Our brand sells build-it-yourself racing drones to hobby pilots, who buy the frame empty and add their own motors, electronics and cameras. We need a seven-inch FPV quadcopter frame for fast and long flights. It must survive rough landings, and a pilot must be able to repair it at the field. A contract manufacturer will make it. Such a maker has machining, sheet-metal work, plastics and rubber moulding, printing and assembly in-house, and suppliers for castings, composites, extrusions, finishing and fasteners.

| Need | Target or limit |
|---|---|
| Volume | 50,000 a year |
| Cost, packed | US$12 at most |
| Motor diagonal | 295 ± 3 mm |
| Propellers | 177.8 mm; no contact, even at full throttle |
| Motors | 2306 to 2807; four M3 holes on 16 or 19 mm circles, or 16 × 19; 23 N thrust each |
| Flying weight | 15 N, including a 900 g battery and a 160 g action camera |
| Circuit boards | Two positions, each with 30.5 mm (M3) and 20 mm (M2) square patterns; 28 mm headroom |
| FPV camera | 19 mm wide, one M2 screw a side, tilts by hand |
| Action camera | Standard two-prong foot; M5 thumbscrew, 15.4 mm from collar to nut |
| GPS | 22 × 20 × 6 mm, level when flying 30 to 35° nose-down |
| Receiver aerials | Two wires held 90° apart, and one T aerial |
| Frame size | 330 × 330 × 75 mm at most, aerial supports included |
| Frame mass | 210 g at most |
| Landing | Hard parts at least 3 mm off flat ground |
| Repair | One damaged corner replaced with one hexagon key, electronics bay left closed |
| Environment | −10 to 45 °C, wet grass, gravel |

The designer's answer:

**What full throttle does to the frame**

Four motors at 23 N lift a 15 N craft, so everything aboard presses with 92 / 15 = 6.1 times its weight. The 9 N battery then presses on the frame with 55 N, and the 1.6 N action camera with 9.8 N. Each motor also bends whatever carries it. These loads size the frame. Crashes can't be put into one number, so I make the exposed pieces soft or easy to replace.

**Fitting a nose between seven-inch propellers**

A square motor layout on a 295 mm diagonal has sides of 209 mm. That leaves 31 mm between the left and right propeller discs. A 19 mm camera in its cage is 26 mm wide, and a 5 mm post on each side makes 36 mm, so the square fails. I set the motors 225 mm apart across and 193 mm fore and aft, a diagonal of 296.4 mm. The side-to-side gap grows to 47 mm, and 15 mm remains between front and rear discs. The nose posts stand 37 mm apart. At rest a blade tip passes them by 2.7 mm.

**Four separate arms, clear of the boards**

A one-piece chassis plate would save screws, but one broken corner would scrap it. Separate arms also nest closely on a sheet.

Arms aimed at the middle would meet under the main boards. The boards would then stand on 5 mm of arm and 2 mm of brace, and 32 mm of headroom would fall to 25 mm, below the limit. So the arms lie at 31° to the cross axis, and their roots meet ahead of and behind the boards.

Each root is clamped between the 2.5 mm bottom plate and a 2 mm brace by two M3 screws 15 mm apart. Left and right roots butt on the centre line, so each resists the other's swivelling. One arm shape serves all four corners, turned over at two.

**Arm material: stiffness decides**

Carbon-epoxy is the obvious laminate, but the plates and arms are most of the frame and US$12 is tight. I choose phenolic laminate for the plates and braces, and keep carbon for the arms, 5 mm thick.

Phenolic arms would be strong enough. The motor stands 98 mm from the brace's edge, where the shank is 13.6 mm wide. The moment is 23 × 98 = 2,250 N mm, and the stress about 40 MPa. A good phenolic sheet breaks in bending above 100 MPa, and carbon-epoxy is several times stronger.

They would not be stiff enough. With a modulus of 10 GPa and a mean second moment of 132 mm⁴, the motor would rise 23 × 98³ / (3 × 10,000 × 132) = 5.5 mm, and its axis would lean by 0.084 rad. If the motor carries its blades 25.5 mm above the arm's mid-plane, the disc would move about 2 mm inward, which is most of the 2.7 mm at the nose posts. Phenolic would need about 9 mm of thickness to match carbon, which adds roughly 50 g and breaks the mass limit.

Carbon-epoxy, cut with fibres along the shank, has a modulus of about 60 GPa, six times as much. The motor then rises 0.9 mm, and the disc moves 25.5 × 0.084 / 6 = 0.36 mm inward.

**A bay closed by the battery deck**

Eight bought aluminium standoffs carry the 2.5 mm top plate. Four of 25 mm stand on the braces and four of 32 mm on the bottom plate. The battery lies on top, on a 1 mm EPDM pad. Between the middle standoffs the deck spans 93 mm. With the 55 N spread over that span, the moment is 55 × 93 / 8 = 640 N mm. Near midspan about 17 mm of material is left beside the windows, so the stress is about 35 MPa.

**Two cameras and three aerials**

Two 2 mm plates stand on tabs between the decks and are trapped when the top plate goes on. They are 22 mm apart, and two 1.5 mm soft bushes close that to the camera's 19 mm. The action camera sits above them on a soft three-lug mount, held by the four front deck screws.

A soft holder on the rear standoffs carries the GPS and the receiver aerials. Its GPS tray leans back 33°. Two sockets hold 65 mm nylon tubes at 90° to each other for the receiver wires, and two prongs hold the T aerial.

**Keeping gravel away from screws**

A soft skid under each motor lifts the arm 10 mm off the ground. The lowest hard points, the nose screws' heads, are 4.3 mm up while the arms are straight. A 1.5 mm bumper plate doubles the nose from below. Soft rails on the middle standoffs shield the boards from the side.

**Routed plates, moulded soft pieces**

All laminate pieces are flat and routed, with no moulds and with internal corners rounded for the cutter. Printing would suit a few hundred soft pieces. This frame has eight larger ones, or 400,000 a year, plus the bushes, so they are injection moulded in TPU. That asks for draft, and for hollows where they would be thick. The tail holder and the camera mount need slides. The pad is pressed with its grip pattern.

**Bought parts and wiring**

Standoffs, press nuts, tube caps and 20 M3 screws are bought. All the screws take a 2 mm key. Motor wires run along the arms and enter the bay under the side rails' straps. The GPS lead and aerial wires pass forward between the rear standoffs.

**Assembly and field repair**

1. The inner arm, tail and nose screws go up through the bottom plate, with the bumper under the nose, and act as pilots.
2. Arms with their skids drop over the inner screws, then the braces with their press nuts.
3. The standoffs are spun on, and the outer arm screws are driven from below.
4. The side rails, tail holder and camera plates follow, then the top plate, pad, camera mount and aerial tubes.

To change an arm, the pilot removes its two screws from below, eases its neighbour's two by a turn and slides the arm out. The motor is unscrewed from the arm and its wires are freed first.

**Check against the brief**

- **Volume:** not shown. Routing and moulding both suit 50,000 a year, but that means 550,000 laminate pieces and 400,000 larger soft ones, so cutting times and mould cavities have to be worked out with the maker.
- **Cost:** not costed. Phenolic plates, one arm shape and moulded soft pieces serve it, but carbon arms may push the frame past US$12 and have to be priced.
- **Motor diagonal:** met, 296.4 mm; play in the screw holes shifts it by about 0.5 mm, still within 292 to 298 mm.
- **Propeller clearance:** to be tested. Of the 2.7 mm at rest, bending of the carbon arms takes about 0.4 mm and play in the screw holes can take another 0.7 mm, so 2.7 − 0.4 − 0.7 leaves 1.6 mm at the nose posts. Phenolic arms would take about 2 mm and let a blade touch. The top plate's ears are 1.6 mm from the disc and about 4 mm above it, so blades that flex up to them keep only 0.5 mm; both gaps are before any give in the clamps and are to be proved at full throttle.
- **Motor patterns:** met; the slots' centres run from 8 to 11.8 mm radius, and the patterns need 8 and 9.5 mm. Builders must check that their screws stop short of the windings.
- **Thrust and flying weight:** to be tested. By calculation the arm sees about 40 MPa and the deck 35 MPa, both under the 100 MPa that phenolic bears once. Repeated loading, the deck's window corners, and the braces and the bottom plate at the clamps are not worked out, and must be before release. Arm vibration, estimated near 100 Hz, is to be tested with a flight controller.
- **Boards:** met, both patterns at both positions, 32 mm headroom against 28 mm.
- **FPV camera:** fit met, 19 mm between the bushes; how well friction holds the tilt is to be tested.
- **Action camera:** fit met, 15.4 mm from collar to nut; holding at 9.8 N to be tested.
- **GPS:** met, 33° lies within 30 to 35°, and ribs 21.7 mm apart pinch the 22 mm module.
- **Aerials:** met, tubes 90° apart and two eyes for the T.
- **Size:** met, about 293 × 294 × 64 mm of the 330 × 330 × 75 mm allowed.
- **Mass:** to be weighed. The pieces add up to about 200 g, which leaves only about 10 g under the limit.
- **Ground clearance:** to be tested. The nose screws are 4.3 mm up unloaded; the craft's weight, 3.75 N on each skid, bends the arms by 3.75 × 105³ / (3 × 60,000 × 132) = 0.2 mm and leaves about 4.1 mm, before any give in the clamps and skids.
- **Rough landings:** not shown; drop tests at full flying weight must prove the arms, clamps and skids.
- **Repair:** met for a broken arm or skid if the motor's own screws also take a 2 mm key. The bay stays closed, though the neighbouring arm's screws must be eased. Not met for a broken motor, whose wires run into the bay; that needs connectors outside it, which builders must add with their motors.
- **Environment:** to be tested, especially water taken up at the laminate's cut edges.

design.py (build123d, millimetres) builds the pieces and their assembly, and ends with product, the parts list, where each made piece names the folder of its shop programs. Its other words: bodies: what moves as one, the first standing still; joins: how the copies of a body hold; joints: a tree, each at 0 in the pose drawn; after: joints that move first; holds_by: the pair that keeps a setting, or hand, or load; lifts_off: kept on by its weight, or free to be pulled out; lifted: off the floor for this move; order: each copy with the way it comes from, and how far; show: about six seconds of the product at work; comes_out: pulls right out; carries: the load of its use; yearly: how many are made in a year; spec: the ratings, loads, sizes and flows of such a product; tools: tool points with their payload.

FILE: design.py
"""Mark4 long-body FPV quadcopter frame, 7 inch, with its skids, guards and holders. Sold empty: no motors, boards or cameras."""
import math

from build123d import *


# Materials
CARBON = "carbon fibre laminate"  # epoxy-bonded, for the arms, which are cut with fibres along the shank
PHENOLIC = "phenolic laminate"
SOFT = "TPU"  # 95 Shore A: skids, guards, camera mount, spacers and tail holder, all injection moulded, with draft and hollowed where they are thick
PAD_RUBBER = "rubber EPDM"  # pressed in a mould, which gives it its hatch

# Layout: the nose points to -y; the origin lies on the floor, midway between the motor seats
MOTOR_X, MOTOR_Y = 225 / 2, 193 / 2
ARM_ANGLE = 31
NOSE_POST, MID_POST, TAIL_POST = (18.5, -91.5), (12.8, 46.5), (12.3, 114.3)
NUT = (23, 35.2)
SKID_H, ARM_T, PLATE_T, THIN_T, BUMPER_T, PAD_T, BAY_H = 10, 5, 2.5, 2, 1.5, 1, 25
Z_ARM = SKID_H
Z_BOTTOM = Z_ARM - PLATE_T
Z_BUMPER = Z_BOTTOM - BUMPER_T
Z_BRACE = Z_ARM + ARM_T
Z_BAY = Z_BRACE + THIN_T
Z_TOP = Z_BAY + BAY_H
Z_DECK = Z_TOP + PLATE_T

# Fasteners: every screw goes in with medium thread locker, at 0.6 N m, or 0.25 N m through the soft mount
M3, M3_PITCH, M3_CLEAR, M3_MOULDED, M2_CLEAR = 3, 0.5, 3.2, 3.4, 2.2
M3_CLOSE, LEAD_IN = 3.1, 0.3  # the holes that locate the arms, and the chamfer that leads a screw or spigot in
NUT_D, NUT_H, NUT_EDGE, NUT_SEAT, NUT_SHANK = 6.3, 1.5, 0.2, 4.2, 0.9  # M3 press nut; its shank is knurled, and drawn plain
SINK_D, SINK_HEAD_D = 6.3, 6.72  # seat and head of ISO 10642 M3
FLANGE_D, FLANGE_T, DOME_D, MOUNT_SCREW_L = 6.9, 0.6, 5.2, 10  # ISO 7380-2 M3
BUTTON_D, BUTTON_RIM, BUTTON_H = 5.7, 0.25, 1.65  # ISO 7380 M3
CROWN_R, DOME_R, KEY_AF, KEY_DEEP, TIP_EDGE = 1.3, 3, 2, 1.2, 0.35
OUTER_SCREW_L, INNER_SCREW_L, NOSE_SCREW_L, TAIL_SCREW_L, TOP_SCREW_L = 12, 16, 10, 8, 8
GRIP, TUBE_GRIP, RING_GRIP = 0.05, 0.2, 0.3  # interference: of hard press fits, of the antenna tubes in their sockets, and of the other TPU fits
DRAFT, FINE_DRAFT, SHUT_OFF = 1, 0.5, 3  # degrees, on the moulded pieces: walls; ribs and faces that fit; where steel shuts on steel
LEAN, FINE_LEAN, SHUT_LEAN = (math.tan(math.radians(angle)) for angle in (DRAFT, FINE_DRAFT, SHUT_OFF))

# Outlines are corners (x, y, radius); a half outline runs from the centre line to the centre line

# Arm: x runs outward from the motor axis
SHANK_END, SHANK_HALF, NECK_HALF, ARM_EDGE = -98, 6.8, 5.9, 0.5
POINT = [(14, 11.3, 2), (24.5, 9.7, 24), (35.8, 0, 1.5)]
LOBES = [(-11.5, 14.2, 4), (-6, 13.9, 5), (0, 10.3, 5), (6, 14, 5), (11, 14.2, 3)]
NECK = (-21, NECK_HALF, 10)
# The left and right roots butt on the centre line, ahead of their screws and behind them, so that each keeps the other from swivelling
ROOT = [(18, 51.3, 3), (0, 51.3, 1), (0, 36, 1), (13, 36, 8), (21, 29.7, 3), (27.5, 30.7, 3)]  # in frame coordinates
ROOT_EYE = [(2.2, 38.3, 1), (13.5, 38.3, 1.5), (8.3, 43, 3), (8.3, 49, 1), (2.2, 49, 1)]  # it lightens the root; in frame coordinates
KITE = [(11.2, 0, 1.2), (16.8, 4.8, 1.5), (27, 0, 1.2)]
SHAFT_HOLE, MOTOR_SLOT_W = 9.5, 3.2
# The slots take the standard 16 x 16, 16 x 19 and 19 x 19 patterns of 2306 to 2807 motors, whose M3 holes lie on circles of 16 and 19
MOTOR_SLOT = (16 / 2, 11.8)

# Top plate
TOP_TAIL = [(0, 107, 3), (7.4, 111, 2), (8.4, 123.5, 1.5), (15.6, 119.5, 3), (19, 101.5, 4), (12.4, 91.5, 6)]
PAD_END = (13.5, 79.5)
TOP_WAIST = [(15.6, 57.5, 4), (20.3, 52, 4), (20.3, 42, 4), (17.3, 37, 4), (17.3, 9, 10), (18.2, 4, 10), (18.2, -4, 10), (17.3, -9, 10)]
MID_EAR = [(20.3, -42.5, 3), (20.3, -51, 3)]
NOSE_EAR = [(22.4, -87.5, 5), (21.9, -96, 12), (18, -102.3, 9), (12.6, -104, 1), (9.6, -91.5, 9.5)]
TOP_NOSE = [*MID_EAR, (17.8, -54.5, 3), (17.3, -80, 5), *NOSE_EAR]
TOP_SHOULDER = (17.3, -37.5)
REAR_WINDOW = [(0, 87.3, 4), (5.3, 85, 2.5), (7.3, 56, 2), (0, 51.3, 3)]
TRUSS = [[(2.2, 47, 1), (11.8, 37.5, 1), (2.2, 23.5, 1)], [(11.8, 31.5, 1), (11.8, 7.5, 1), (3.3, 19, 1)],
         [(2.2, 15.5, 1), (12.8, 2.2, 1), (2.2, 2.2, 1)], [(2.2, -2.2, 1), (12.8, -2.2, 1), (2.2, -15.5, 1)],
         [(11.8, -7.5, 1), (11.8, -33, 1), (3.3, -19.5, 1)]]
DIAMOND = [(2.2, -25, 1), (11.8, -37.5, 1), (2.2, -47.5, 1)]
NOSE_SLOTS = [[(0, -51.5, 3), (12.5, -54, 1.5), (9, -60, 1.5)], [(0, -75.5, 2), (9, -70.5, 1.5), (9, -62.5, 1.5)]]  # under the camera mount
NOSE_WINDOW = [(7.3, -73.5, 1), (9.3, -76.5, 2), (8.7, -89, 1), (1.2, -85.5, 1), (1.2, -77.5, 1)]
NOSE_TIE_X, NOSE_TIE_YS, NOSE_TIE = 13, (-62, -69.5, -77), (5, 3)
TAIL_HOLE_Y, TAIL_HOLE_D, TAIL_TIE_X, TAIL_TIE = 97.8, 10, 7.9, (5, 2.4)

# Battery pad
PAD_NOTCH = [(10.8, -37.3, 1.5), (0, -23.3, 3)]
PAD_LEG_IN, PAD_EYE_D = 5.7, 8.6
HATCH_PITCH, HATCH_W, HATCH_LEANS, HATCH_DEEP = 2.2, 1, (45, -45), 0.2  # crossed V grooves
HATCH = [k * HATCH_PITCH for k in range(-31, 32)]

# Bottom plate and nose bumper
BOTTOM = [(0, 116, 4), (7, 122, 3), (15, 122, 3), (18, 117, 3), (18, 109, 2), (24.8, 102, 3.5), (16, 91, 5), (16, 72, 8), (23.8, 63, 5), (23.8, 50, 3),
          (31, 34, 3), (25, 24, 3), (25, 15.5, 2), (22.6, 12.5, 2), (22.6, -12.5, 2), (25, -15.5, 2), (24.5, -29, 4), (29, -41, 3), (22.4, -51, 3),
          (20.2, -84, 3), (24.3, -90.5, 4), (18.5, -111, 8), (11, -112.3, 2), (9, -108.8, 1.5), (0, -110.3, 15)]
STACK_YS, STACK_M3, STACK_M2 = (0, 82), 30.5, 20  # standard 30.5 and 20 mm board patterns
WIDE_SQUARE, WIDE_HOLE_D = 40, 4
BAY_WINDOW = [(2.5, 13.5, 1.5), (8, 13.5, 2), (14, 25.5, 2), (8, 31, 2), (2.5, 30.5, 1.5)]
CENTRE_WINDOW, STRAP_SLOT_X, STRAP_SLOT = (19, 10), 9.3, (12, 2.8)
TAIL_WINDOWS = [[(0, 54, 2), (7.5, 57.5, 1), (7.5, 77, 1), (0, 74, 2)], [(0, 77, 2), (7.5, 80, 1), (7.5, 92, 1), (0, 89, 2)],
                [(0, 92, 2), (7.5, 95, 1), (7.5, 107, 1), (0, 111, 2)]]
ROOT_WINDOW = [(0, 33.5, 2), (10, 36, 1.5), (6.5, 49.5, 1.5)]  # under the arm roots
FRONT_WINDOWS = [[(2, -53, 1), (8, -53, 1), (13.5, -62.5, 1), (2, -68.5, 1)], [(2, -72.5, 1), (12.8, -67, 1), (12.8, -84, 1), (2, -89, 1)]]
CHIN_WINDOW = [(1.5, -95.5, 1), (9, -91.5, 1), (9, -101.5, 2), (1.5, -105, 1)]
BUMPER = [(0, -90.5, 4), (15, -85, 3), (21, -85, 2), (26.4, -91, 4), (19.8, -114, 9), (10.6, -115.3, 2.5), (8.6, -111.5, 1.5), (0, -112.5, 15)]
BUMPER_WINDOW = [(0, -94, 2), (13.5, -89, 1.5), (13.5, -106.5, 4), (0, -106.5, 0)]

# Arm brace, in frame coordinates
BRACE = [(0, 52.5, 0), (24.2, 52.5, 2), (30.8, 41.5, 1.5), (28.6, 36.5, 5), (28, 29.6, 4.5), (21, 28.4, 4.5), (6, 42, 5), (0, 42, 0)]
BRACE_SLOT_Y, BRACE_SLOT = 47.2, (15, 4.5)  # it lightens the brace

# Camera cage: corners (y, height over the bottom plate)
CAGE_X, CAMERA_W, PIVOT = 11, 19, (-98.5, 16)  # 19 mm micro camera
CAGE_H = Z_TOP - Z_ARM
CAGE = [(-104, 0, 0.5), (-116, 16, 2), (-110.5, 28.5, 10), (-101.5, CAGE_H, 3), (-85, CAGE_H, 0.5), (-89.5, 19, 8), (-91, 0, 0.5)]
TAB_L, TAB_H, TAB_R, TAB_PLAY, TAB_SLOT_L, TAB_RELIEF, LOW_TAB_Y, HIGH_TAB_Y = 6, 2.3, 0.5, 0.2, 7.8, 0.9, -97.5, -91
# Soft bushes close the cage to the camera's width. The spigot ends inside the plate, so the camera's M2 screw and washer clamp plate and bush
SPACER_D, SPACER_SEAT, SPIGOT_L = 6, 4, 1.8

# Bought standoffs: the foot is knurled for the fingers, and drawn plain
POST_D, FOOT_D, FOOT_H, POST_EDGE, POST_THREAD, POST_CORE = 5, 6, 3, 0.1, 8, 2.5

# Action camera mount: three-prong standard, middle lug 3 and gaps 3.2 at the bolt, and 15.4 from the collar of the camera's M5 thumbscrew to its nut
MOUNT_T, MOUNT_REAR = 2.5, [(0, -54, 3), (10.5, -41.8, 2.5)]
MOUNT = [*MOUNT_REAR, *MID_EAR, (19, -54, 3), (19, -81.5, 5), *NOSE_EAR]
LUG_Y, LUG_H, LUG_R, LUG_T, OUTER_LUG_T, LUG_GAP, LUG_BORE, LUG_FOOT_R = -79, 11, 6.2, 3, 4.6, 3.2, 5.5, 5
NUT_POCKET_AF, NUT_POCKET, NUT_TAPER = 8, 3.2, 1  # for an ISO 4032 M5 nut, which is pushed in and stays
LUG_FACE = LUG_T / 2 + LUG_GAP + OUTER_LUG_T
# The base is hollowed from below, between ribs that run from the lugs to the screws, and so are the feet of the outer lugs
MOUNT_SKIN, FOOT_ROOM_X, FOOT_ROOM = 1.2, 7.6, (3, 9.5, 6.5)
MOUNT_ROOMS = [[(0.6, -55.5, 0.5), (8.5, -48.5, 0.5), (10, -52, 0.5), (6.5, -71.5, 0.5), (0.6, -71.5, 0.5)],
               [(12.5, -52, 0.5), (17.5, -52, 0.5), (17.5, -82.5, 0.5), (14.5, -84, 0.5), (11, -82, 0.5), (11, -72.5, 0.5), (9, -71, 0.5)],
               [(0.6, -86.5, 0.5), (9.5, -86.5, 0.5), (14, -90.5, 0.5), (15, -95, 0.5), (19, -97, 0.5), (17, -100.7, 0.5), (13.8, -101.8, 0.5), (10.8, -90, 9), (0.6, -90, 0.5)]]

# Side guard: heights over the brace; the mould parts at the straps' lower edge, where the rail has its crease
RAIL_X, RAIL_T, RAIL_TOP_T, RAIL_LOW_T, RAIL_LOW, RAIL_HIGH = 34.5, 2.5, 1.9, 1.3, -5, 13
RAIL_END, RAIL_TOP_END, RAIL_LOW_END = 23, 18.5, 14
STRAP_T, STRAP_H, RING_D, RING_MOUTH = 2.2, 6.5, 11, 8.2
RING_LAND = 3  # only so much of each ring grips its standoff, with about 20 N
STRAP = [(33.1, 21.6), (16.5, 30.5), (14.5, 42)]
STRAP_BEND = 14

# Skid: a shoe with a low heel under the motor, a deep toe, and a thick fence round the arm's point
SHOE = [(-17, 8.3, 3), *LOBES[:2], (0, 12, 6), (6, 13.7, 6), (16, 14.6, 10), (26.6, 12.8, 27), (41, 0, 3.5)]
SKID_T, SKID_DRAFT = 4.5, 2
SOLE = [(-20, 0, 0), (-20, -SKID_T, 0), (0, -SKID_T, 3), (5.5, -SKID_H, 4), (42, -SKID_H, 0), (42, 0, 0)]  # seen from the side
RIM_START, RIM_H, RIM_LEAN = 17, 3.5, 5
RIM_INSIDE = [(14, 11.5, 0), (24.8, 9.9, 24), (36.8, 0, 1)]  # it clears the arm by 0.2 at the flanks and by 1 at the point
PLUG_H, PLUG_BORE, PLUG_LEAD, PLUG_GRIP = 3, 7.5, 0.4, 0.4  # a collar in the shaft hole holds the skid until the motor's screws clamp it; its bore clears the shaft's clip
# It is hollowed from below, with a rib across the toe. The motor's M3 x 10 screws bear on its deck with 7 mm washers and enter the motor by 3.5
SKID_DECK, SKID_WALL, TOE_RIB_X, TOE_RIB_T = 1, 1.4, 15, 0.8

# Tail holder: from the middle between the rear standoffs, on the bottom plate. It is widest at the prongs' upper face, where the mould parts
SLEEVE_D, HOLDER_H, PRONG_H = 11.5, CAGE_H, 6.5  # the sleeves fill the bay's height
SLEEVE_ROOM, SLEEVE_LAND = 9.1, 2.5  # the top of each sleeve grips its standoff with about 20 N
GUIDE_T, GUIDE_PLAY = 1, 0.1  # three ribs in each sleeve centre it on the standoff's foot
WEB_T, ARCH_W, ARCH_H = 2.6, 11.5, 28.5  # the aerial wires pass into the bay under the web's arch
PRONG_X, PRONG_ANGLE, PRONG_ROOT, PRONG_L, PRONG_W, PRONG_TIP_H, PRONG_R = 15.3, 11.5, 5, 48.5, 5, 4.6, 1.2
GROOVE_W, GROOVE_FLOOR, GROOVE_L = 2.8, 1.2, 38  # for the antenna's lead
EYE_AT, EYE_BORE, EYE_MOUTH = (45.5, -2.4), 2.4, 2  # a T antenna snaps into the two eyes from below
TRAY_AT, TRAY_TILT, TRAY, TRAY_WALL, TRAY_FLOOR = (21, 35), 33, (29.6, 32.5, 10), 1.5, 1.1
TRAY_WINDOW_W, FRONT_WINDOW_H, REAR_WINDOW_H = 13, 7.3, 7.5
GPS, GPS_STOP_X, GPS_RIB_T, GPS_RIB_H = (22, 20, 6), 8.5, 0.9, 3  # the module lies against two stops, between two ribs that pinch it
NECK_Y, NECK_T, NECK_W, SILL_END = 8.7, 1.4, (22, 12), 15.2  # a leaning plate under the tray, on a sill between the prongs
STAY_X, STAY_T, STAY_RISE = 13.4, 1.8, 4  # a stay runs from each sleeve to a front corner of the tray
SOCKET_AT, SOCKET_SPLAY, SOCKET_D, SOCKET_FROM, SOCKET_TO = (4.5, 11), 45, 5.4, 10, 17.5  # they grip the tubes with about 15 N; under the tray

# Antenna tube and cap
TUBE_D, TUBE_BORE, TUBE_L = 3.2, 2, 65
CAP_D, CAP_L, CAP_TIP, CAP_END_R, CAP_MOUTH = 5, 20, 1.5, 2.2, 0.5


def both(x, y):
    return [(x, y), (-x, y)]


def four(x, y):
    return both(x, y) + both(x, -y)


ON_TOP = (Align.CENTER, Align.CENTER, Align.MIN)
BELOW = (Align.CENTER, Align.CENTER, Align.MAX)
UNDERSIDE = Plane((0, 0, 0), x_dir=(1, 0, 0), z_dir=(0, 0, -1))
MOUNT_HOLES = both(*NOSE_POST) + both(MID_POST[0], -MID_POST[1])
SUNK_HOLES = both(*MID_POST) + both(*TAIL_POST)
CLAMP_HOLES, END_HOLES = four(*NUT) + four(*MID_POST), both(*NOSE_POST) + both(*TAIL_POST)
SPACER_L = CAGE_X - CAMERA_W / 2
CORNERS = [(1, 1), (-1, 1), (1, -1), (-1, -1)]


def flipped(corners):
    return [(-x, y, r) for x, y, r in reversed(corners)]


def to_front(corners):
    return [(x, -y, r) for x, y, r in corners]


def about_y(half):
    """The whole outline of a half that is mirrored left to right."""
    return [c for c in half if c[0] or c[2]] + flipped([c for c in half if c[0]])


def about_x(half):
    return half + to_front([c for c in reversed(half) if c[1]])


def profile(corners):
    """A face with rounded corners."""
    with BuildSketch(mode=Mode.PRIVATE) as sketch:
        with BuildLine():
            FilletPolyline([c[:2] for c in corners], radius=[c[2] for c in corners], close=True)
        make_face()
    return sketch.sketch


def pairs(*windows):
    return [profile(side) for corners in windows for side in (corners, flipped(corners))]


def drafted(outline, high, angle, plane=Plane.XY):
    """An outline that rises from a level plane, and narrows by the angle."""
    with BuildPart(mode=Mode.PRIVATE) as block:
        extrude(plane * outline, high, dir=plane.z_dir)
        draft(block.faces().filter_by(lambda face: abs(face.normal_at().Z) < 0.01), plane, angle)
    return block.part


def on_arm(x, y):
    """A place in the frame, in the coordinates of the rear arm on the +x side."""
    place = Vector(x - MOTOR_X, y - MOTOR_Y).rotate(Axis.Z, -ARM_ANGLE)
    return place.X, place.Y


def tab_slots(y):
    with BuildSketch(mode=Mode.PRIVATE) as sketch:
        with Locations(both(CAGE_X + THIN_T / 2, y)):
            SlotOverall(TAB_SLOT_L, THIN_T + TAB_PLAY, rotation=90)
    return sketch.sketch


def motor_slots():
    inner, outer = MOTOR_SLOT
    with BuildSketch(mode=Mode.PRIVATE) as sketch:
        with PolarLocations((inner + outer) / 2, 4, start_angle=45):
            SlotCenterToCenter(outer - inner, MOTOR_SLOT_W)
    return sketch.sketch


def mouths(part, d):
    """The rims of the holes of one diameter, from the lowest face up."""
    return part.edges().filter_by(GeomType.CIRCLE).filter_by(lambda e: e.is_closed and abs(2 * e.radius - d) < 0.01).group_by(Axis.Z)


ROOT_HOLES = [on_arm(*MID_POST), on_arm(*NUT)]


def make_arm():
    root = [(SHANK_END, SHANK_HALF, 6), *[(*on_arm(x, y), r) for x, y, r in ROOT], (SHANK_END, -SHANK_HALF, 6)]
    with BuildPart() as arm:
        extrude(profile(about_x([NECK, *LOBES, *POINT]) + root[::-1]), ARM_T, dir=(0, 0, 1))
        chamfer(arm.edges().filter_by(Plane.XY), ARM_EDGE)
        with BuildSketch():
            Circle(SHAFT_HOLE / 2)
            add(motor_slots())
            add([profile(about_x(KITE)), profile([(*on_arm(x, y), r) for x, y, r in ROOT_EYE])])
            with Locations(ROOT_HOLES):
                Circle(M3_CLOSE / 2)
        extrude(amount=ARM_T, mode=Mode.SUBTRACT)
        chamfer([rim for face in mouths(arm, M3_CLOSE) for rim in face], LEAD_IN)
    return arm.part


def make_bottom_plate():
    with BuildPart() as plate:
        with BuildSketch():
            add(profile(about_y(BOTTOM)))
            add(pairs(BAY_WINDOW, to_front(BAY_WINDOW), CHIN_WINDOW, *FRONT_WINDOWS), mode=Mode.SUBTRACT)
            add([profile(about_y(half)) for half in (ROOT_WINDOW, to_front(ROOT_WINDOW), *TAIL_WINDOWS)], mode=Mode.SUBTRACT)
            add(tab_slots(LOW_TAB_Y), mode=Mode.SUBTRACT)
            SlotOverall(*CENTRE_WINDOW, rotation=90, mode=Mode.SUBTRACT)
            with Locations(both(STRAP_SLOT_X, 0)):
                SlotOverall(*STRAP_SLOT, rotation=90, mode=Mode.SUBTRACT)
            with Locations(CLAMP_HOLES + END_HOLES):
                Circle(M3_CLOSE / 2, mode=Mode.SUBTRACT)
            for square, d in ((WIDE_SQUARE, WIDE_HOLE_D), (STACK_M3, M3_CLEAR), (STACK_M2, M2_CLEAR)):
                with Locations([(0, y) for y in STACK_YS]), GridLocations(square, square, 2, 2):
                    Circle(d / 2, mode=Mode.SUBTRACT)
        extrude(amount=PLATE_T)
        chamfer(mouths(plate, M3_CLOSE)[0], LEAD_IN)
    return plate.part


def make_nose_bumper():
    with BuildPart() as bumper:
        with BuildSketch():
            add(profile(about_y(BUMPER)))
            add(profile(about_y(BUMPER_WINDOW)), mode=Mode.SUBTRACT)
            with Locations(both(*NOSE_POST)):
                Circle(M3_CLEAR / 2, mode=Mode.SUBTRACT)
        extrude(amount=BUMPER_T)
    return bumper.part


def make_arm_brace():
    with BuildPart() as brace:
        with BuildSketch():
            add(profile(about_y(BRACE)))
            with Locations((0, BRACE_SLOT_Y)):
                SlotOverall(*BRACE_SLOT, mode=Mode.SUBTRACT)
            with Locations(both(*MID_POST)):
                Circle(M3_CLOSE / 2, mode=Mode.SUBTRACT)
            with Locations(both(*NUT)):
                Circle((NUT_SEAT - GRIP) / 2, mode=Mode.SUBTRACT)
        extrude(amount=THIN_T)
        chamfer(mouths(brace, M3_CLOSE)[0], LEAD_IN)
    return brace.part


def make_top_plate():
    with BuildPart() as plate:
        with BuildSketch():
            add(profile(about_y([*TOP_TAIL, *TOP_WAIST, (*TOP_SHOULDER, 4), *TOP_NOSE])))
            add([profile(about_y(half)) for half in (REAR_WINDOW, *NOSE_SLOTS)] + pairs(*TRUSS, DIAMOND, NOSE_WINDOW), mode=Mode.SUBTRACT)
            add(tab_slots(HIGH_TAB_Y), mode=Mode.SUBTRACT)
            with Locations((0, TAIL_HOLE_Y)):
                Circle(TAIL_HOLE_D / 2, mode=Mode.SUBTRACT)
            with Locations(both(TAIL_TIE_X, TAIL_HOLE_Y)):
                SlotOverall(*TAIL_TIE, rotation=90, mode=Mode.SUBTRACT)
            with Locations([place for y in NOSE_TIE_YS for place in both(NOSE_TIE_X, y)]):
                SlotOverall(*NOSE_TIE, mode=Mode.SUBTRACT)
            with Locations(MOUNT_HOLES):
                Circle(M3_CLEAR / 2, mode=Mode.SUBTRACT)
        extrude(amount=PLATE_T)
        with Locations([(x, y, PLATE_T) for x, y in SUNK_HOLES]):
            CounterSinkHole(M3_CLEAR / 2, SINK_D / 2, counter_sink_angle=90)
    return plate.part


def make_camera_plate():
    with BuildPart() as plate:
        with BuildSketch():
            add(profile(CAGE))
            for y, shoulder in ((LOW_TAB_Y, 0), (HIGH_TAB_Y, CAGE_H)):
                with Locations((y, shoulder)):
                    RectangleRounded(TAB_L, 2 * TAB_H, TAB_R)
                    with Locations(both(TAB_L / 2 + TAB_RELIEF, 0)):
                        Circle(TAB_RELIEF, mode=Mode.SUBTRACT)
            with Locations(PIVOT):
                Circle(SPACER_SEAT / 2, mode=Mode.SUBTRACT)
        extrude(amount=THIN_T)
    return plate.part


def make_camera_spacer():
    with BuildPart() as spacer:
        Cylinder(SPACER_D / 2, SPACER_L, align=ON_TOP)
        with BuildSketch():
            Circle((SPACER_SEAT + RING_GRIP) / 2)
        extrude(amount=-SPIGOT_L)
        chamfer(spacer.edges().sort_by(Axis.Z)[0], LEAD_IN)
        Hole(M2_CLEAR / 2)
    return spacer.part


def standoff(length):
    with BuildPart() as post:
        Cylinder(POST_D / 2, length, align=ON_TOP)
        Cylinder(FOOT_D / 2, FOOT_H, align=ON_TOP)
        rims = post.edges().filter_by(GeomType.CIRCLE).sort_by(Axis.Z)
        chamfer([rims[0], rims[-1]], POST_EDGE)
        Hole(POST_CORE / 2)
        for end in (Plane.XY.offset(length), Plane.YX):
            with Locations(end):
                Hole(M3 / 2, POST_THREAD)
    return post.part


def make_short_standoff():
    return standoff(BAY_H)


def make_long_standoff():
    return standoff(CAGE_H)


def pad_sketch():
    leg = [(PAD_LEG_IN, PAD_END[1], 1), (*PAD_END, 1.5)]
    with BuildSketch(mode=Mode.PRIVATE) as sketch:
        add(profile(about_y([*REAR_WINDOW[:1:-1], *leg, *TOP_WAIST, (*TOP_SHOULDER, 3), *PAD_NOTCH])))
        add(pairs(*TRUSS), mode=Mode.SUBTRACT)
        with Locations(both(*MID_POST)):
            Circle(PAD_EYE_D / 2, mode=Mode.SUBTRACT)
    return sketch.sketch


def make_battery_pad():
    with BuildPart() as pad:
        extrude(pad_sketch(), PAD_T, dir=(0, 0, 1))
        for lean in HATCH_LEANS:
            with BuildSketch(Plane.XZ.rotated((0, 0, lean))):
                with Locations([(step, PAD_T) for step in HATCH]):
                    Polygon((0, -HATCH_DEEP), (HATCH_W, HATCH_DEEP), (-HATCH_W, HATCH_DEEP), align=None)
            extrude(amount=HATCH[-1], both=True, mode=Mode.SUBTRACT, clean=False)
    return pad.part


def mount_rooms():
    """The hollows in the underside of the camera mount."""
    with BuildPart(mode=Mode.PRIVATE) as rooms:
        add([drafted(outline, MOUNT_T - MOUNT_SKIN, DRAFT) for outline in pairs(*MOUNT_ROOMS)])
        with BuildSketch(), Locations(both(FOOT_ROOM_X, LUG_Y)):
            RectangleRounded(*FOOT_ROOM[:2], 0.6)
        extrude(amount=FOOT_ROOM[2], taper=SHUT_OFF)
    return rooms.part


def bolt_room():
    """The bore for the camera's thumbscrew, and the pocket for its nut; both run out past the lugs."""
    face = Plane((-LUG_FACE, LUG_Y, MOUNT_T + LUG_H), x_dir=(0, 1, 0), z_dir=(1, 0, 0))
    with BuildPart(mode=Mode.PRIVATE) as room:
        with BuildSketch(face.offset(-1)):
            RegularPolygon(NUT_POCKET_AF / 2, 6, major_radius=False)
        extrude(amount=NUT_POCKET + 1, taper=NUT_TAPER)
        with Locations(face):
            Cylinder(LUG_BORE / 2, 2 * LUG_FACE + 1, align=ON_TOP)
    return room.part


def make_camera_mount():
    bolt_z = MOUNT_T + LUG_H
    top = bolt_z + LUG_R
    root = LUG_FACE + FINE_LEAN * LUG_H
    foot = root + LUG_FOOT_R + 1
    front_view = [(0, 1, 0), (foot, 1, 0), (foot, MOUNT_T, 0), (root, MOUNT_T, LUG_FOOT_R), (root - FINE_LEAN * top, MOUNT_T + top, 0), (0, MOUNT_T + top, 0)]
    with BuildPart() as mount:
        # three lugs: the side view, cut to the front view with its two feet, less the gaps
        with BuildSketch(Plane.YZ), Locations((LUG_Y, bolt_z)):
            Circle(LUG_R)
            Trapezoid(2 * (LUG_R + LEAN * bolt_z), bolt_z, 90 - DRAFT, align=(Align.CENTER, Align.MAX))
        extrude(amount=foot, both=True)
        extrude(Plane.XZ.offset(-LUG_Y) * profile(about_y(front_view)), 2 * LUG_R, both=True, mode=Mode.INTERSECT)
        with BuildSketch(Plane.XY.offset(MOUNT_T)), Locations(both((LUG_T + LUG_GAP) / 2, LUG_Y)):
            Rectangle(LUG_GAP - 2 * FINE_LEAN * LUG_H, 4 * LUG_R)
        extrude(amount=top, taper=-FINE_DRAFT, mode=Mode.SUBTRACT)
        add(bolt_room(), mode=Mode.SUBTRACT)
        # the base
        add(drafted(profile(about_y(MOUNT)), MOUNT_T, DRAFT))
        add(mount_rooms(), mode=Mode.SUBTRACT)
        with Locations(MOUNT_HOLES):
            Hole(M3_MOULDED / 2)
    return mount.part


def ring_mouths():
    """The wide upper part of the bores of the guard's rings."""
    with BuildPart(mode=Mode.PRIVATE) as room:
        with BuildSketch(Plane.XY.offset(FOOT_H + STRAP_H)):
            with Locations(MID_POST, (MID_POST[0], -MID_POST[1])):
                Circle(RING_MOUTH / 2)
        extrude(amount=RING_LAND - STRAP_H, taper=DRAFT)
    return room.part


def make_side_guard():
    inside = RAIL_X - RAIL_T
    side = [(RAIL_LOW_END, RAIL_LOW), (RAIL_END, FOOT_H), (RAIL_END - LEAN * STRAP_H, FOOT_H + STRAP_H), (RAIL_TOP_END, RAIL_HIGH)]
    low, high = inside + LEAN * (FOOT_H - RAIL_LOW), inside + LEAN * (RAIL_HIGH - FOOT_H)
    with BuildPart() as guard:
        with BuildSketch(Plane.YZ.offset(inside)):
            Polygon(side + [(-y, z) for y, z in reversed(side)], align=None)
        extrude(amount=RAIL_T)
        with BuildSketch(Plane.XZ):
            Polygon((low, RAIL_LOW), (low + RAIL_LOW_T, RAIL_LOW), (RAIL_X, FOOT_H), (high + RAIL_TOP_T, RAIL_HIGH), (high, RAIL_HIGH), (inside, FOOT_H), align=None)
        extrude(amount=RAIL_END, both=True, mode=Mode.INTERSECT)
        with BuildSketch(Plane.XY.offset(FOOT_H)):
            with BuildLine():
                FilletPolyline(STRAP, radius=STRAP_BEND)
                offset(amount=STRAP_T / 2, side=Side.BOTH)
            make_face()
            with Locations(MID_POST):
                Circle(RING_D / 2)
            mirror(about=Plane.XZ)
        extrude(amount=STRAP_H, taper=DRAFT)
        add(ring_mouths(), mode=Mode.SUBTRACT)
        with Locations(MID_POST, (MID_POST[0], -MID_POST[1])):
            Hole((POST_D - RING_GRIP) / 2)
        chamfer(mouths(guard, POST_D - RING_GRIP)[0], LEAD_IN)
    return guard.part


def make_skid():
    shoe = profile(about_x(SHOE))
    width = shoe.bounding_box().size.Y
    with BuildSketch() as rooms:
        offset(shoe, -SKID_WALL)
        with Locations((TOE_RIB_X, 0)):
            Rectangle(TOE_RIB_T + 2 * FINE_LEAN * SKID_H, width, mode=Mode.SUBTRACT)
    with BuildPart() as skid:
        # the fence
        add(drafted(shoe, RIM_H, SKID_DRAFT))
        split(bisect_by=Plane((RIM_START, 0, 0), z_dir=Vector(1, 0).rotate(Axis.Y, RIM_LEAN)))
        add(drafted(profile(about_x(RIM_INSIDE)), RIM_H, -DRAFT), mode=Mode.SUBTRACT)
        # the shoe, hollowed, and cut to its sole
        with BuildPart():
            add(drafted(shoe, SKID_H, SKID_DRAFT, UNDERSIDE))
            add([drafted(room, SKID_H, -FINE_DRAFT, UNDERSIDE.offset(SKID_DECK)) for room in rooms.faces()], mode=Mode.SUBTRACT)
            extrude(Plane.XZ * profile(SOLE), width, both=True, mode=Mode.INTERSECT)
        # the collar and the motor's holes
        Cylinder((SHAFT_HOLE + PLUG_GRIP) / 2, PLUG_H, align=ON_TOP)
        chamfer(mouths(skid, SHAFT_HOLE + PLUG_GRIP)[-1], PLUG_LEAD)
        Hole(PLUG_BORE / 2)
        extrude(motor_slots(), SKID_DECK, dir=(0, 0, -1), mode=Mode.SUBTRACT)
    return skid.part


SLEEVES = both(TAIL_POST[0], 0)
PARTING = Plane.XY.offset(PRONG_H)
TRAY_RIM = Plane((0, *TRAY_AT), x_dir=(1, 0, 0), z_dir=Vector(0, 0, 1).rotate(Axis.X, -TRAY_TILT))
TRAY_BASE = Plane(TRAY_RIM.from_local_coords((0, TRAY[1] / 2, -TRAY[2])), x_dir=TRAY_RIM.x_dir, z_dir=TRAY_RIM.z_dir)
PRONG = Plane((PRONG_X, 0, PRONG_H), x_dir=Vector(0, 1).rotate(Axis.Z, -PRONG_ANGLE), z_dir=(0, 0, 1))


def on_tray(along, high):
    """(y, z) of a place so far behind the middle of the tray's underside, and so high over it."""
    place = TRAY_BASE.from_local_coords((0, along, high))
    return place.Y, place.Z


NECK_FOOT, NECK_TOP = (NECK_Y, PRONG_H), on_tray(-TRAY[1] / 2, 0)
NECK_BACK = Plane((0, *NECK_FOOT), x_dir=(1, 0, 0), z_dir=(0, NECK_TOP[1] - PRONG_H, NECK_Y - NECK_TOP[0]))


def socket(side):
    """The plane across an antenna socket, where the two sockets' axes cross."""
    return Plane((0, *SOCKET_AT), x_dir=(0, 0, 1), z_dir=Vector(0, 1).rotate(Axis.Z, -side * SOCKET_SPLAY))


def floor_slot():
    """The floor is open along the front wall, so that the core can form that wall's overhanging inside; the module is pushed out from here."""
    width, length, depth = TRAY
    top, low = (on_tray(TRAY_WALL - length / 2, high) for high in (depth, 0))
    half, deep = width / 2 - TRAY_WALL, depth + 3
    with BuildPart(mode=Mode.PRIVATE) as room:
        with BuildSketch(Plane.YZ):
            Polygon(top, low, (low[0], top[1] - deep), (top[0] + SHUT_LEAN * deep, top[1] - deep), align=None)
        extrude(amount=width, both=True)
        with BuildSketch(Plane.XZ), Locations((0, top[1] - deep)):
            Trapezoid(2 * half, deep, 90 - DRAFT, align=(Align.CENTER, Align.MIN))
        extrude(amount=-length, mode=Mode.INTERSECT)
    return room.part


def tray_room():
    """The inside of the tray behind the floor's slot."""
    width, length, depth = TRAY
    floor = TRAY_BASE.offset(TRAY_FLOOR)
    with BuildPart(mode=Mode.PRIVATE) as room:
        with BuildSketch(floor):
            Rectangle(width - 2 * TRAY_WALL, length - 2 * TRAY_WALL)
        extrude(amount=depth, taper=-DRAFT)
        with BuildSketch(floor):
            with Locations(both((GPS[0] - RING_GRIP + GPS_RIB_T) / 2, 0)):
                Rectangle(GPS_RIB_T, length)
            with Locations(both(GPS_STOP_X, GPS[1] / 2)):
                Rectangle(GPS_RIB_T, length / 2, align=(Align.CENTER, Align.MIN))
        extrude(amount=GPS_RIB_H, taper=DRAFT, mode=Mode.SUBTRACT)
        split(bisect_by=Plane((0, *on_tray(TRAY_WALL - length / 2, depth)), z_dir=(0, 1, SHUT_LEAN)))
    return room.part


def tray_window(end):
    """The window in the tray's front (-1) or rear (1) wall. Its head, or its sill, is bevelled to stand upright."""
    wall = end * TRAY[1] / 2
    if end < 0:
        square, bevel = TRAY_FLOOR, on_tray(wall, TRAY_FLOOR + FRONT_WINDOW_H)
    else:
        square, bevel = TRAY_FLOOR + REAR_WINDOW_H, on_tray(wall - TRAY_WALL, TRAY_FLOOR)
    deep = TRAY[2]
    middle = Plane((0, bevel[0] + end * deep / 2, bevel[1]), x_dir=(1, 0, 0), z_dir=(0, 0, end))
    with BuildPart(mode=Mode.PRIVATE) as room:
        with BuildSketch(middle.offset(-deep)):
            Rectangle(TRAY_WINDOW_W + 2 * SHUT_LEAN * deep, deep + 2 * SHUT_LEAN * deep)
        extrude(amount=2 * deep, taper=SHUT_OFF)
        split(bisect_by=TRAY_BASE.offset(square), keep=Keep.TOP if end < 0 else Keep.BOTTOM)
    return room.part


def socket_room(side):
    """The bore for the tube, with its lead-in, and the way for the aerial wire."""
    with BuildPart(mode=Mode.PRIVATE) as room:
        bore = (TUBE_D - TUBE_GRIP) / 2
        with Locations(socket(side).offset(SOCKET_TO)):
            Cone(bore, bore + LEAD_IN, LEAD_IN, align=BELOW)
            Cylinder(bore, SOCKET_TO - SOCKET_FROM, align=BELOW)
            Cylinder(TUBE_BORE / 2, SOCKET_TO - TUBE_BORE, align=BELOW)
    return room.part


def sleeve_rooms():
    with BuildPart(mode=Mode.PRIVATE) as rooms:
        deep = HOLDER_H - SLEEVE_LAND
        with BuildSketch(), Locations(SLEEVES):
            Circle(SLEEVE_ROOM / 2)
            with PolarLocations(FOOT_D / 2 + GUIDE_PLAY, 3, start_angle=90):
                Rectangle(SLEEVE_ROOM, GUIDE_T + 2 * FINE_LEAN * deep, align=(Align.MIN, Align.CENTER), mode=Mode.SUBTRACT)
        extrude(amount=deep, taper=FINE_DRAFT)
    return rooms.part


def arch_room():
    with BuildPart(mode=Mode.PRIVATE) as room:
        with BuildSketch():
            Rectangle(ARCH_W + 2 * SHUT_LEAN * PRONG_H, WEB_T + 2 * SHUT_LEAN * ARCH_H)
        extrude(amount=ARCH_H, taper=SHUT_OFF)
    return room.part


def prong_grooves():
    fall = math.degrees(math.atan2(PRONG_H - PRONG_TIP_H, PRONG_L - PRONG_ROOT))
    floor = Plane(PRONG.from_local_coords((PRONG_ROOT, 0, GROOVE_FLOOR - PRONG_H)), z_dir=PRONG.z_dir.rotate(Axis((0, 0, 0), PRONG.y_dir), -fall))
    with BuildPart(mode=Mode.PRIVATE) as grooves:
        with BuildSketch(PRONG.reverse()), Locations((PRONG_ROOT + GROOVE_L / 2, 0)):
            SlotOverall(GROOVE_L, GROOVE_W)
        extrude(amount=PRONG_H, taper=DRAFT)
        split(bisect_by=floor)
        mirror(about=Plane.YZ)
    return grooves.part


def make_tail_holder():
    width, length, depth = TRAY
    front = -length / 2
    prong_side = Plane(PRONG.origin, x_dir=PRONG.x_dir, z_dir=-PRONG.y_dir)
    stay_top = on_tray(front + TRAY_WALL / 2, STAY_RISE)
    with BuildPart() as holder:
        # two prongs that hold a T antenna
        with BuildSketch(PRONG.reverse()):
            RectangleRounded(PRONG_L, PRONG_W, PRONG_R, align=(Align.MIN, Align.CENTER))
        extrude(amount=PRONG_H, taper=DRAFT)
        with BuildSketch(prong_side):
            add(profile([(0, 0, 0), (0, -PRONG_H, 0), (PRONG_ROOT, -PRONG_H, 0), (PRONG_L + 0.2, -PRONG_TIP_H, PRONG_R), (PRONG_L + 0.2, 0, 0)]))
            with Locations(EYE_AT):
                Circle(EYE_BORE / 2, mode=Mode.SUBTRACT)
                Trapezoid(EYE_MOUTH + 2 * SHUT_LEAN * PRONG_H, PRONG_H, 90 - SHUT_OFF, align=(Align.CENTER, Align.MAX), mode=Mode.SUBTRACT)
        extrude(amount=PRONG_W, both=True, mode=Mode.INTERSECT)
        mirror(about=Plane.YZ)
        add(prong_grooves(), mode=Mode.SUBTRACT)
        # sleeves, and the web between them
        for plane, high in ((PARTING, HOLDER_H - PRONG_H), (PARTING.reverse(), PRONG_H)):
            with BuildSketch(plane):
                Rectangle(2 * TAIL_POST[0], WEB_T)
            extrude(amount=high, taper=FINE_DRAFT)
            with BuildSketch(plane), Locations(SLEEVES):
                Circle(SLEEVE_D / 2)
            extrude(amount=high, taper=FINE_DRAFT)
        add(arch_room(), mode=Mode.SUBTRACT)
        # sill
        with BuildSketch(PARTING.reverse()):
            with Locations((0, -NECK_Y)):
                Rectangle(2 * SILL_END, NECK_T, align=(Align.CENTER, Align.MIN))
                with Locations(both(STAY_X, 0)):
                    Rectangle(2 * (SILL_END - STAY_X), NECK_Y / 2, align=(Align.CENTER, Align.MIN))
        extrude(amount=PRONG_H, taper=DRAFT)
        # stays
        with BuildPart():
            with BuildSketch(PARTING), Locations(both(STAY_X, 0)):
                Rectangle(STAY_T, length, align=(Align.CENTER, Align.MIN))
            extrude(amount=HOLDER_H, taper=FINE_DRAFT)
            with BuildSketch(Plane.YZ):
                Polygon((0, PRONG_H), NECK_FOOT, NECK_TOP, stay_top, (0, stay_top[1]), align=None)
            extrude(amount=width, both=True, mode=Mode.INTERSECT)
        # neck
        with BuildPart():
            with BuildSketch(Plane.YZ):
                Polygon((NECK_Y - NECK_T, PRONG_H), NECK_FOOT, NECK_TOP, on_tray(front + NECK_T, TRAY_FLOOR), on_tray(front - NECK_T, TRAY_FLOOR), align=None)
            extrude(amount=width, both=True)
            with BuildSketch(Plane.XZ):
                Polygon(*both(-NECK_W[0] / 2, PRONG_H), *both(NECK_W[1] / 2, stay_top[1]), align=None)
            extrude(amount=-length, mode=Mode.INTERSECT)
        # antenna sockets
        for side in (1, -1):
            with BuildPart():
                with Locations(socket(side)):
                    Cone(SOCKET_D / 2 + LEAN * SOCKET_TO, SOCKET_D / 2, SOCKET_TO, align=ON_TOP)
                split(bisect_by=NECK_BACK)
        add([socket_room(side) for side in (1, -1)], mode=Mode.SUBTRACT)
        # GPS tray
        with BuildSketch(TRAY_BASE):
            Rectangle(width, length)
        extrude(amount=depth, taper=DRAFT)
        add([tray_room(), floor_slot(), tray_window(-1), tray_window(1)], mode=Mode.SUBTRACT)
        # the sleeves' bores: wide below, and a land at the top
        add(sleeve_rooms(), mode=Mode.SUBTRACT)
        with Locations(UNDERSIDE.offset(SLEEVE_LAND - HOLDER_H)), Locations(SLEEVES):
            CounterSinkHole((POST_D - RING_GRIP) / 2, POST_D / 2 + LEAD_IN, counter_sink_angle=90)
    return holder.part


def make_antenna_tube():
    with BuildPart() as tube:
        Cylinder(TUBE_D / 2, TUBE_L, align=ON_TOP)
        Hole(TUBE_BORE / 2)
    return tube.part


def make_tube_cap():
    with BuildPart() as cap:
        with Locations((0, 0, CAP_TIP)):
            Cylinder(CAP_D / 2, CAP_L, align=BELOW)
        fillet(cap.edges().sort_by(Axis.Z)[-1], CAP_END_R)
        Cylinder((TUBE_D - GRIP) / 2, CAP_L, align=BELOW, mode=Mode.SUBTRACT)
        chamfer(mouths(cap, TUBE_D - GRIP)[0], CAP_MOUTH)
    return cap.part


def screw(length, head):
    """An M3 screw with a 2 mm hexagon socket, turned from the outline of its head."""
    with BuildPart() as part:
        revolve(head, Axis.Z)
        top = head.bounding_box().max.Z
        Cylinder(M3 / 2, length, align=BELOW)
        chamfer(part.edges().sort_by(Axis.Z)[0], TIP_EDGE)
        with BuildSketch(Plane.XY.offset(top)):
            RegularPolygon(KEY_AF / 2, 6, major_radius=False)
        extrude(amount=-KEY_DEEP, mode=Mode.SUBTRACT)
    return part.part


def domed_head(rim_d, rim_t, dome_d, high):
    with BuildSketch(Plane.XZ) as head:
        with BuildLine():
            Polyline((CROWN_R, high), (0, high), (0, 0), (rim_d / 2, 0), (rim_d / 2, rim_t), *[(dome_d / 2, rim_t)] * (dome_d < rim_d))
            RadiusArc((dome_d / 2, rim_t), (CROWN_R, high), -DOME_R)
        make_face()
    return head.sketch


def make_button_screw(length):
    return screw(length, domed_head(BUTTON_D, BUTTON_RIM, BUTTON_D, BUTTON_H))


def make_mount_screw():
    return screw(MOUNT_SCREW_L, domed_head(FLANGE_D, FLANGE_T, DOME_D, BUTTON_H))


def make_sunk_screw():
    with BuildSketch(Plane.XZ) as head:
        Polygon((0, 0), (0, -SINK_HEAD_D / 2), (SINK_HEAD_D / 2, 0), align=None)
    return screw(TOP_SCREW_L, head.sketch)


def make_press_nut():
    with BuildPart() as nut:
        Cylinder(NUT_D / 2, NUT_H, align=ON_TOP)
        chamfer(nut.edges().sort_by(Axis.Z)[-1], NUT_EDGE)
        Cylinder(NUT_SEAT / 2, NUT_SHANK, align=BELOW)
        Hole(M3 / 2)
    return nut.part


def heading(sx, sy):
    return math.degrees(math.atan2(sy * math.sin(math.radians(ARM_ANGLE)), sx * math.cos(math.radians(ARM_ANGLE))))


def pad_place(sx, sy):
    return Location((sx * MOTOR_X, sy * MOTOR_Y, Z_ARM), heading(sx, sy))


def from_below(x, y, z):
    return Location((x, y, z), (180, 0, 0))

if __name__ == "__main__":
    arm, skid, brace, guard, nut = make_arm(), make_skid(), make_arm_brace(), make_side_guard(), make_press_nut()
    short_post, long_post, camera_plate, spacer = make_short_standoff(), make_long_standoff(), make_camera_plate(), make_camera_spacer()
    tube, cap, mount_screw, sunk_screw = make_antenna_tube(), make_tube_cap(), make_mount_screw(), make_sunk_screw()
    outer_screw, inner_screw, nose_screw, tail_screw = map(make_button_screw, (OUTER_SCREW_L, INNER_SCREW_L, NOSE_SCREW_L, TAIL_SCREW_L))
    turned_over = Location((0, 0, ARM_T), (180, 0, 0))
    tail = Location((0, TAIL_POST[1], Z_ARM))
    assembly = Compound(children=[
        Location((0, 0, Z_BOTTOM)) * make_bottom_plate(),  # Bottom plate-1
        *[pad_place(sx, sy) * (Location() if sx == sy else turned_over) * arm for sx, sy in CORNERS],  # Arm
        *[pad_place(sx, sy) * skid for sx, sy in CORNERS],  # Skid
        *[Location((0, 0, Z_BRACE), turn) * brace for turn in (0, 180)],  # Arm brace
        *[Location((x, y, Z_BAY)) * nut for x, y in four(*NUT)],  # Press nut
        *[from_below(x, y, Z_BOTTOM) * outer_screw for x, y in four(*NUT)],  # Outer arm screw
        *[from_below(x, y, Z_BOTTOM) * inner_screw for x, y in four(*MID_POST)],  # Inner arm screw
        *[Location((x, y, Z_BAY)) * short_post for x, y in four(*MID_POST)],  # Short standoff
        *[Location((x, y, Z_ARM)) * long_post for x, y in END_HOLES],  # Long standoff
        Location((0, 0, Z_BUMPER)) * make_nose_bumper(),  # Nose bumper-1
        *[from_below(x, y, Z_BUMPER) * nose_screw for x, y in both(*NOSE_POST)],  # Nose screw
        *[from_below(x, y, Z_BOTTOM) * tail_screw for x, y in both(*TAIL_POST)],  # Tail screw
        *[Location((x, 0, Z_ARM), (90, 90, 0)) * camera_plate for x in (CAGE_X, -CAGE_X - THIN_T)],  # Camera plate
        *[Location((s * CAGE_X, PIVOT[0], Z_ARM + PIVOT[1]), (0, -s * 90, 0)) * spacer for s in (1, -1)],  # Camera spacer
        *[Location((0, 0, Z_BAY), turn) * guard for turn in (0, 180)],  # Side guard
        tail * make_tail_holder(),  # Tail holder-1
        *[tail * socket(s).offset(SOCKET_FROM).location * tube for s in (1, -1)],  # Antenna tube
        *[tail * socket(s).offset(SOCKET_FROM + TUBE_L).location * cap for s in (1, -1)],  # Tube cap
        Location((0, 0, Z_TOP)) * make_top_plate(),  # Top plate-1
        Location((0, 0, Z_DECK)) * make_battery_pad(),  # Battery pad-1
        Location((0, 0, Z_DECK)) * make_camera_mount(),  # Camera mount-1
        *[Location((x, y, Z_DECK + MOUNT_T)) * mount_screw for x, y in MOUNT_HOLES],  # Mount screw
        *[Location((x, y, Z_DECK + (SINK_HEAD_D - SINK_D) / 2)) * sunk_screw for x, y in SUNK_HOLES],  # Top screw
    ])

THRUST = 23  # newtons, of a 2807 motor with a 7 inch propeller on 6S at full throttle
PACK, ACTION_CAMERA, BUILD = 9, 1.6, 15  # newtons: the heaviest 6S pack (900 g, lithium-ion), an action camera, and the whole craft with them
FULL_THROTTLE_G = 4 * THRUST / BUILD
LUG_AT = [0, LUG_Y, Z_DECK + MOUNT_T + LUG_H]
UP, DOWN = [0, 0, 1], [0, 0, -1]
BLACK, GREY, GOLD = "#3b3a40 plastic", "#8d9499 plastic", "gold"


def made(name, material, finish, **more):
    return {name: {"folder": name.lower().replace(" ", "_"), "material": material, "finish": finish, **more}}


def bought_standoff(name, length, grams):
    return {name: {"bought": f"stepped aluminium standoff M3 x {length:g}, female-female, outside {POST_D}, knurled foot", "material": "aluminium 6061-T6",
                   "finish": "#55545f anodised", "grams": grams,
                   "threads": [{"male": False, "d": M3, "pitch": M3_PITCH, "from": [0, 0, end], "to": [0, 0, deep]}
                               for end, deep in ((0, POST_THREAD), (length, length - POST_THREAD))]}}


def copies(name, *numbers):
    return [f"{name}-{n}" for n in numbers or (1, 2, 3, 4)]


def turns(travel):
    return travel / M3_PITCH * 360


def screw_joint(name, at, axis, travel, **more):
    return {"name": name.lower(), "type": "screw", "on": "frame", "moves": name.lower(), "at": list(at), "axis": axis, "pitch": M3_PITCH,
            "range": [0, turns(travel)], "comes_out": True, **more}


DECK_SCREWS = copies("Mount screw") + copies("Top screw")
ARM_SCREWS = copies("Outer arm screw") + copies("Inner arm screw")
DECK_LIFT, DECK_UNSCREW, ARM_PULL, ARM_UNSCREW = 18, 24, 45, 14


def change_arms(*numbers):
    screws = [name.lower() for name in copies("Outer arm screw", *numbers) + copies("Inner arm screw", *numbers)]
    arms = [f"pull arm {n}" for n in numbers]
    return [{"move": dict.fromkeys(joints, to), "seconds": seconds}
            for joints, to, seconds in ((screws, turns(ARM_UNSCREW), 0.4), (arms, ARM_PULL, 0.7), (arms, 0, 0.7), (screws, 0, 0.4))]


product = {
    "name": "Mark4 7 inch FPV quadcopter frame, 295 mm",
    "yearly": 50000,
    "spec": {
        "mates": [["Bottom plate-1", f"holes {STACK_M3}"], ["Bottom plate-1", f"holes {STACK_M2}"]],
        "grams": 200,
        "loads": [*[{"on": f"Arm-{n}", "newtons": THRUST, "way": UP, "at": [sx * MOTOR_X, sy * MOTOR_Y, Z_BRACE]} for n, (sx, sy) in enumerate(CORNERS, 1)],
                  {"on": "Top plate-1", "newtons": FULL_THROTTLE_G * PACK, "way": DOWN, "at": [0, 0, Z_DECK]},
                  {"on": "Camera mount-1", "newtons": FULL_THROTTLE_G * ACTION_CAMERA, "way": DOWN, "at": LUG_AT}],
    },
    "carries": [{"on": ["Battery pad-1"], "newtons": PACK}, {"on": ["Camera mount-1"], "newtons": ACTION_CAMERA}],
    "pieces": {
        **made("Arm", CARBON, BLACK), **made("Bottom plate", PHENOLIC, BLACK), **made("Top plate", PHENOLIC, BLACK),
        **made("Arm brace", PHENOLIC, BLACK), **made("Nose bumper", PHENOLIC, BLACK), **made("Camera plate", PHENOLIC, BLACK),
        **made("Camera spacer", SOFT, BLACK),
        **made("Battery pad", PAD_RUBBER, "#46444a rubber"),
        **made("Camera mount", SOFT, GREY), **made("Side guard", SOFT, GREY), **made("Skid", SOFT, GREY), **made("Tail holder", SOFT, GREY),
        **made("Antenna tube", "PA6", "black plastic"),
        "Tube cap": {"bought": "dip-moulded vinyl end cap for 3.2 mm tube, 20 long", "material": "PVC", "finish": "#d8323f plastic", "grams": 0.3},
        **bought_standoff("Short standoff", BAY_H, 1), **bought_standoff("Long standoff", CAGE_H, 1.25),
        "Press nut": {"bought": "CLINCH M3", "finish": "zinc steel"},
        "Outer arm screw": {"bought": f"ISO7380 M3x{OUTER_SCREW_L}", "material": "steel", "finish": GOLD},
        "Inner arm screw": {"bought": f"ISO7380 M3x{INNER_SCREW_L}", "material": "steel", "finish": GOLD},
        "Nose screw": {"bought": f"ISO7380 M3x{NOSE_SCREW_L}", "material": "steel", "finish": GOLD},
        "Tail screw": {"bought": f"ISO7380 M3x{TAIL_SCREW_L}", "material": "steel", "finish": GOLD},
        "Top screw": {"bought": f"ISO10642 M3x{TOP_SCREW_L}", "material": "steel", "finish": GOLD},
        "Mount screw": {"bought": "flanged button head socket screw ISO 7380-2 M3 x 10", "material": "steel", "finish": GOLD, "grams": 0.8,
                        "threads": [{"male": True, "d": M3, "pitch": M3_PITCH, "from": [0, 0, 0], "to": [0, 0, -MOUNT_SCREW_L]}]},
    },
    "tools": [{"on": "Camera mount-1", "at": LUG_AT, "payload_kg": 0.16}],
    # The rotors and the cameras' tilt axes come with what the buyer adds, and nothing of the frame moves in flight.
    # For service the top plate lifts off the bay with the mount lying on it, and each arm slides out of its clamp.
    "bodies": {
        "frame": ["Bottom plate-1"],
        "deck": ["Top plate-1", "Battery pad-1", "Camera mount-1"],
        **{f"arm {n}": [f"Arm-{n}", f"Skid-{n}"] for n in (1, 2, 3, 4)},
        **{name.lower(): [name] for name in DECK_SCREWS + ARM_SCREWS},
    },
    "joints": [
        {"name": "lift deck", "type": "slide", "on": "frame", "moves": "deck", "at": [0, 0, Z_TOP], "axis": UP, "range": [0, DECK_LIFT], "lifts_off": True, "holds_by": "hand",
         "after": {name.lower(): turns(DECK_UNSCREW) for name in DECK_SCREWS}},
        *[screw_joint(name, (x, y, Z_TOP), UP, DECK_UNSCREW) for name, (x, y) in zip(DECK_SCREWS, MOUNT_HOLES + SUNK_HOLES)],
        *[screw_joint(name, (x, y, Z_BAY), DOWN, ARM_UNSCREW, lifted=True)
          for name, (x, y) in zip(ARM_SCREWS, CLAMP_HOLES)],
        *[{"name": f"pull arm {n}", "type": "slide", "on": "frame", "moves": f"arm {n}", "at": [sx * MOTOR_X, sy * MOTOR_Y, Z_ARM],
           "axis": list(pad_place(sx, sy).x_axis.direction), "range": [0, ARM_PULL], "comes_out": True, "lifted": True,
           "after": {f"{kind} arm screw-{n}": turns(ARM_UNSCREW) for kind in ("outer", "inner")}} for n, (sx, sy) in enumerate(CORNERS, 1)],
    ],
    "show": [
        *change_arms(1, 4),
        *change_arms(2, 3),
        {"move": {name.lower(): turns(DECK_UNSCREW) for name in DECK_SCREWS}, "seconds": 0.5},
        {"move": {"lift deck": DECK_LIFT}, "seconds": 0.6},
        {"move": {"lift deck": 0}, "seconds": 0.6},
        {"move": {name.lower(): 0 for name in DECK_SCREWS}, "seconds": 0.5},
    ],
    "joins": [
        *[[f"Press nut-{n}", f"Arm brace-{1 + (n > 2)}", "press"] for n in (1, 2, 3, 4)],
        *[[f"Skid-{n}", f"Arm-{n}", "press"] for n in (1, 2, 3, 4)],
        *[[f"Side guard-{2 - n % 2}", f"Short standoff-{n}", "press"] for n in (1, 2, 3, 4)],
        *[[f"Camera spacer-{n}", f"Camera plate-{n}", "press"] for n in (1, 2)],
        *[[f"Antenna tube-{n}", "Tail holder-1", "press"] for n in (1, 2)],
        *[[f"Tube cap-{n}", f"Antenna tube-{n}", "press"] for n in (1, 2)],
        *[["Tail holder-1", name, "press"] for name in copies("Long standoff", 3, 4)],
        ["Battery pad-1", "Top plate-1", "glue"],  # self-adhesive
    ],
    "order": [
        # The plate lies on a block that backs the screws' heads and has holes for the driver. The standoffs' screws go in first and are the pilots:
        # each arm drops over one, turns against its neighbour's root and stands on its skid; the braces follow, and the standoffs are spun on
        {"put": ["Bottom plate-1"]},
        {"put": copies("Inner arm screw") + copies("Tail screw", 1, 2), "from": DOWN, "travel": 25},
        {"put": ["Nose bumper-1"], "from": DOWN, "travel": 10},
        {"put": copies("Nose screw", 1, 2), "from": DOWN, "travel": 15},
        *[step for n in (1, 2, 3, 4) for step in (
            {"group": f"leg {n}", "steps": [{"put": [f"Arm-{n}"]}, {"put": [f"Skid-{n}"], "from": DOWN, "travel": 12}]},
            {"put": [f"@leg {n}"], "from": UP, "travel": 20})],
        *[step for n in (1, 2) for step in (
            {"group": f"brace {n}", "steps": [{"put": [f"Arm brace-{n}"]}, {"put": copies("Press nut", 2 * n - 1, 2 * n), "from": UP, "travel": 10}]},
            {"put": [f"@brace {n}"], "from": UP, "travel": 15})],
        {"put": copies("Short standoff") + copies("Long standoff"), "from": UP, "travel": 15},
        {"put": copies("Outer arm screw"), "from": DOWN, "travel": 20},
        {"put": copies("Side guard", 1, 2), "from": UP, "travel": 35},
        {"put": ["Tail holder-1"], "from": UP, "travel": 40},
        *[step for n, side in ((1, 1), (2, -1)) for step in (
            {"group": f"cheek {n}", "steps": [{"put": [f"Camera plate-{n}"]}, {"put": [f"Camera spacer-{n}"], "from": [-side, 0, 0], "travel": 8}]},
            {"put": [f"@cheek {n}"], "from": UP, "travel": 40})],
        {"put": ["Top plate-1"], "from": UP, "travel": 20},
        {"put": copies("Top screw"), "from": UP, "travel": 15},
        {"put": ["Battery pad-1"], "from": UP, "travel": 10},
        {"put": ["Camera mount-1"], "from": UP, "travel": 15},
        {"put": copies("Mount screw"), "from": UP, "travel": 15},
        *[{"put": [f"{name}-{n}"], "from": list(socket(side).z_dir), "travel": 25} for name in ("Antenna tube", "Tube cap") for n, side in ((1, 1), (2, -1))],
    ],
}
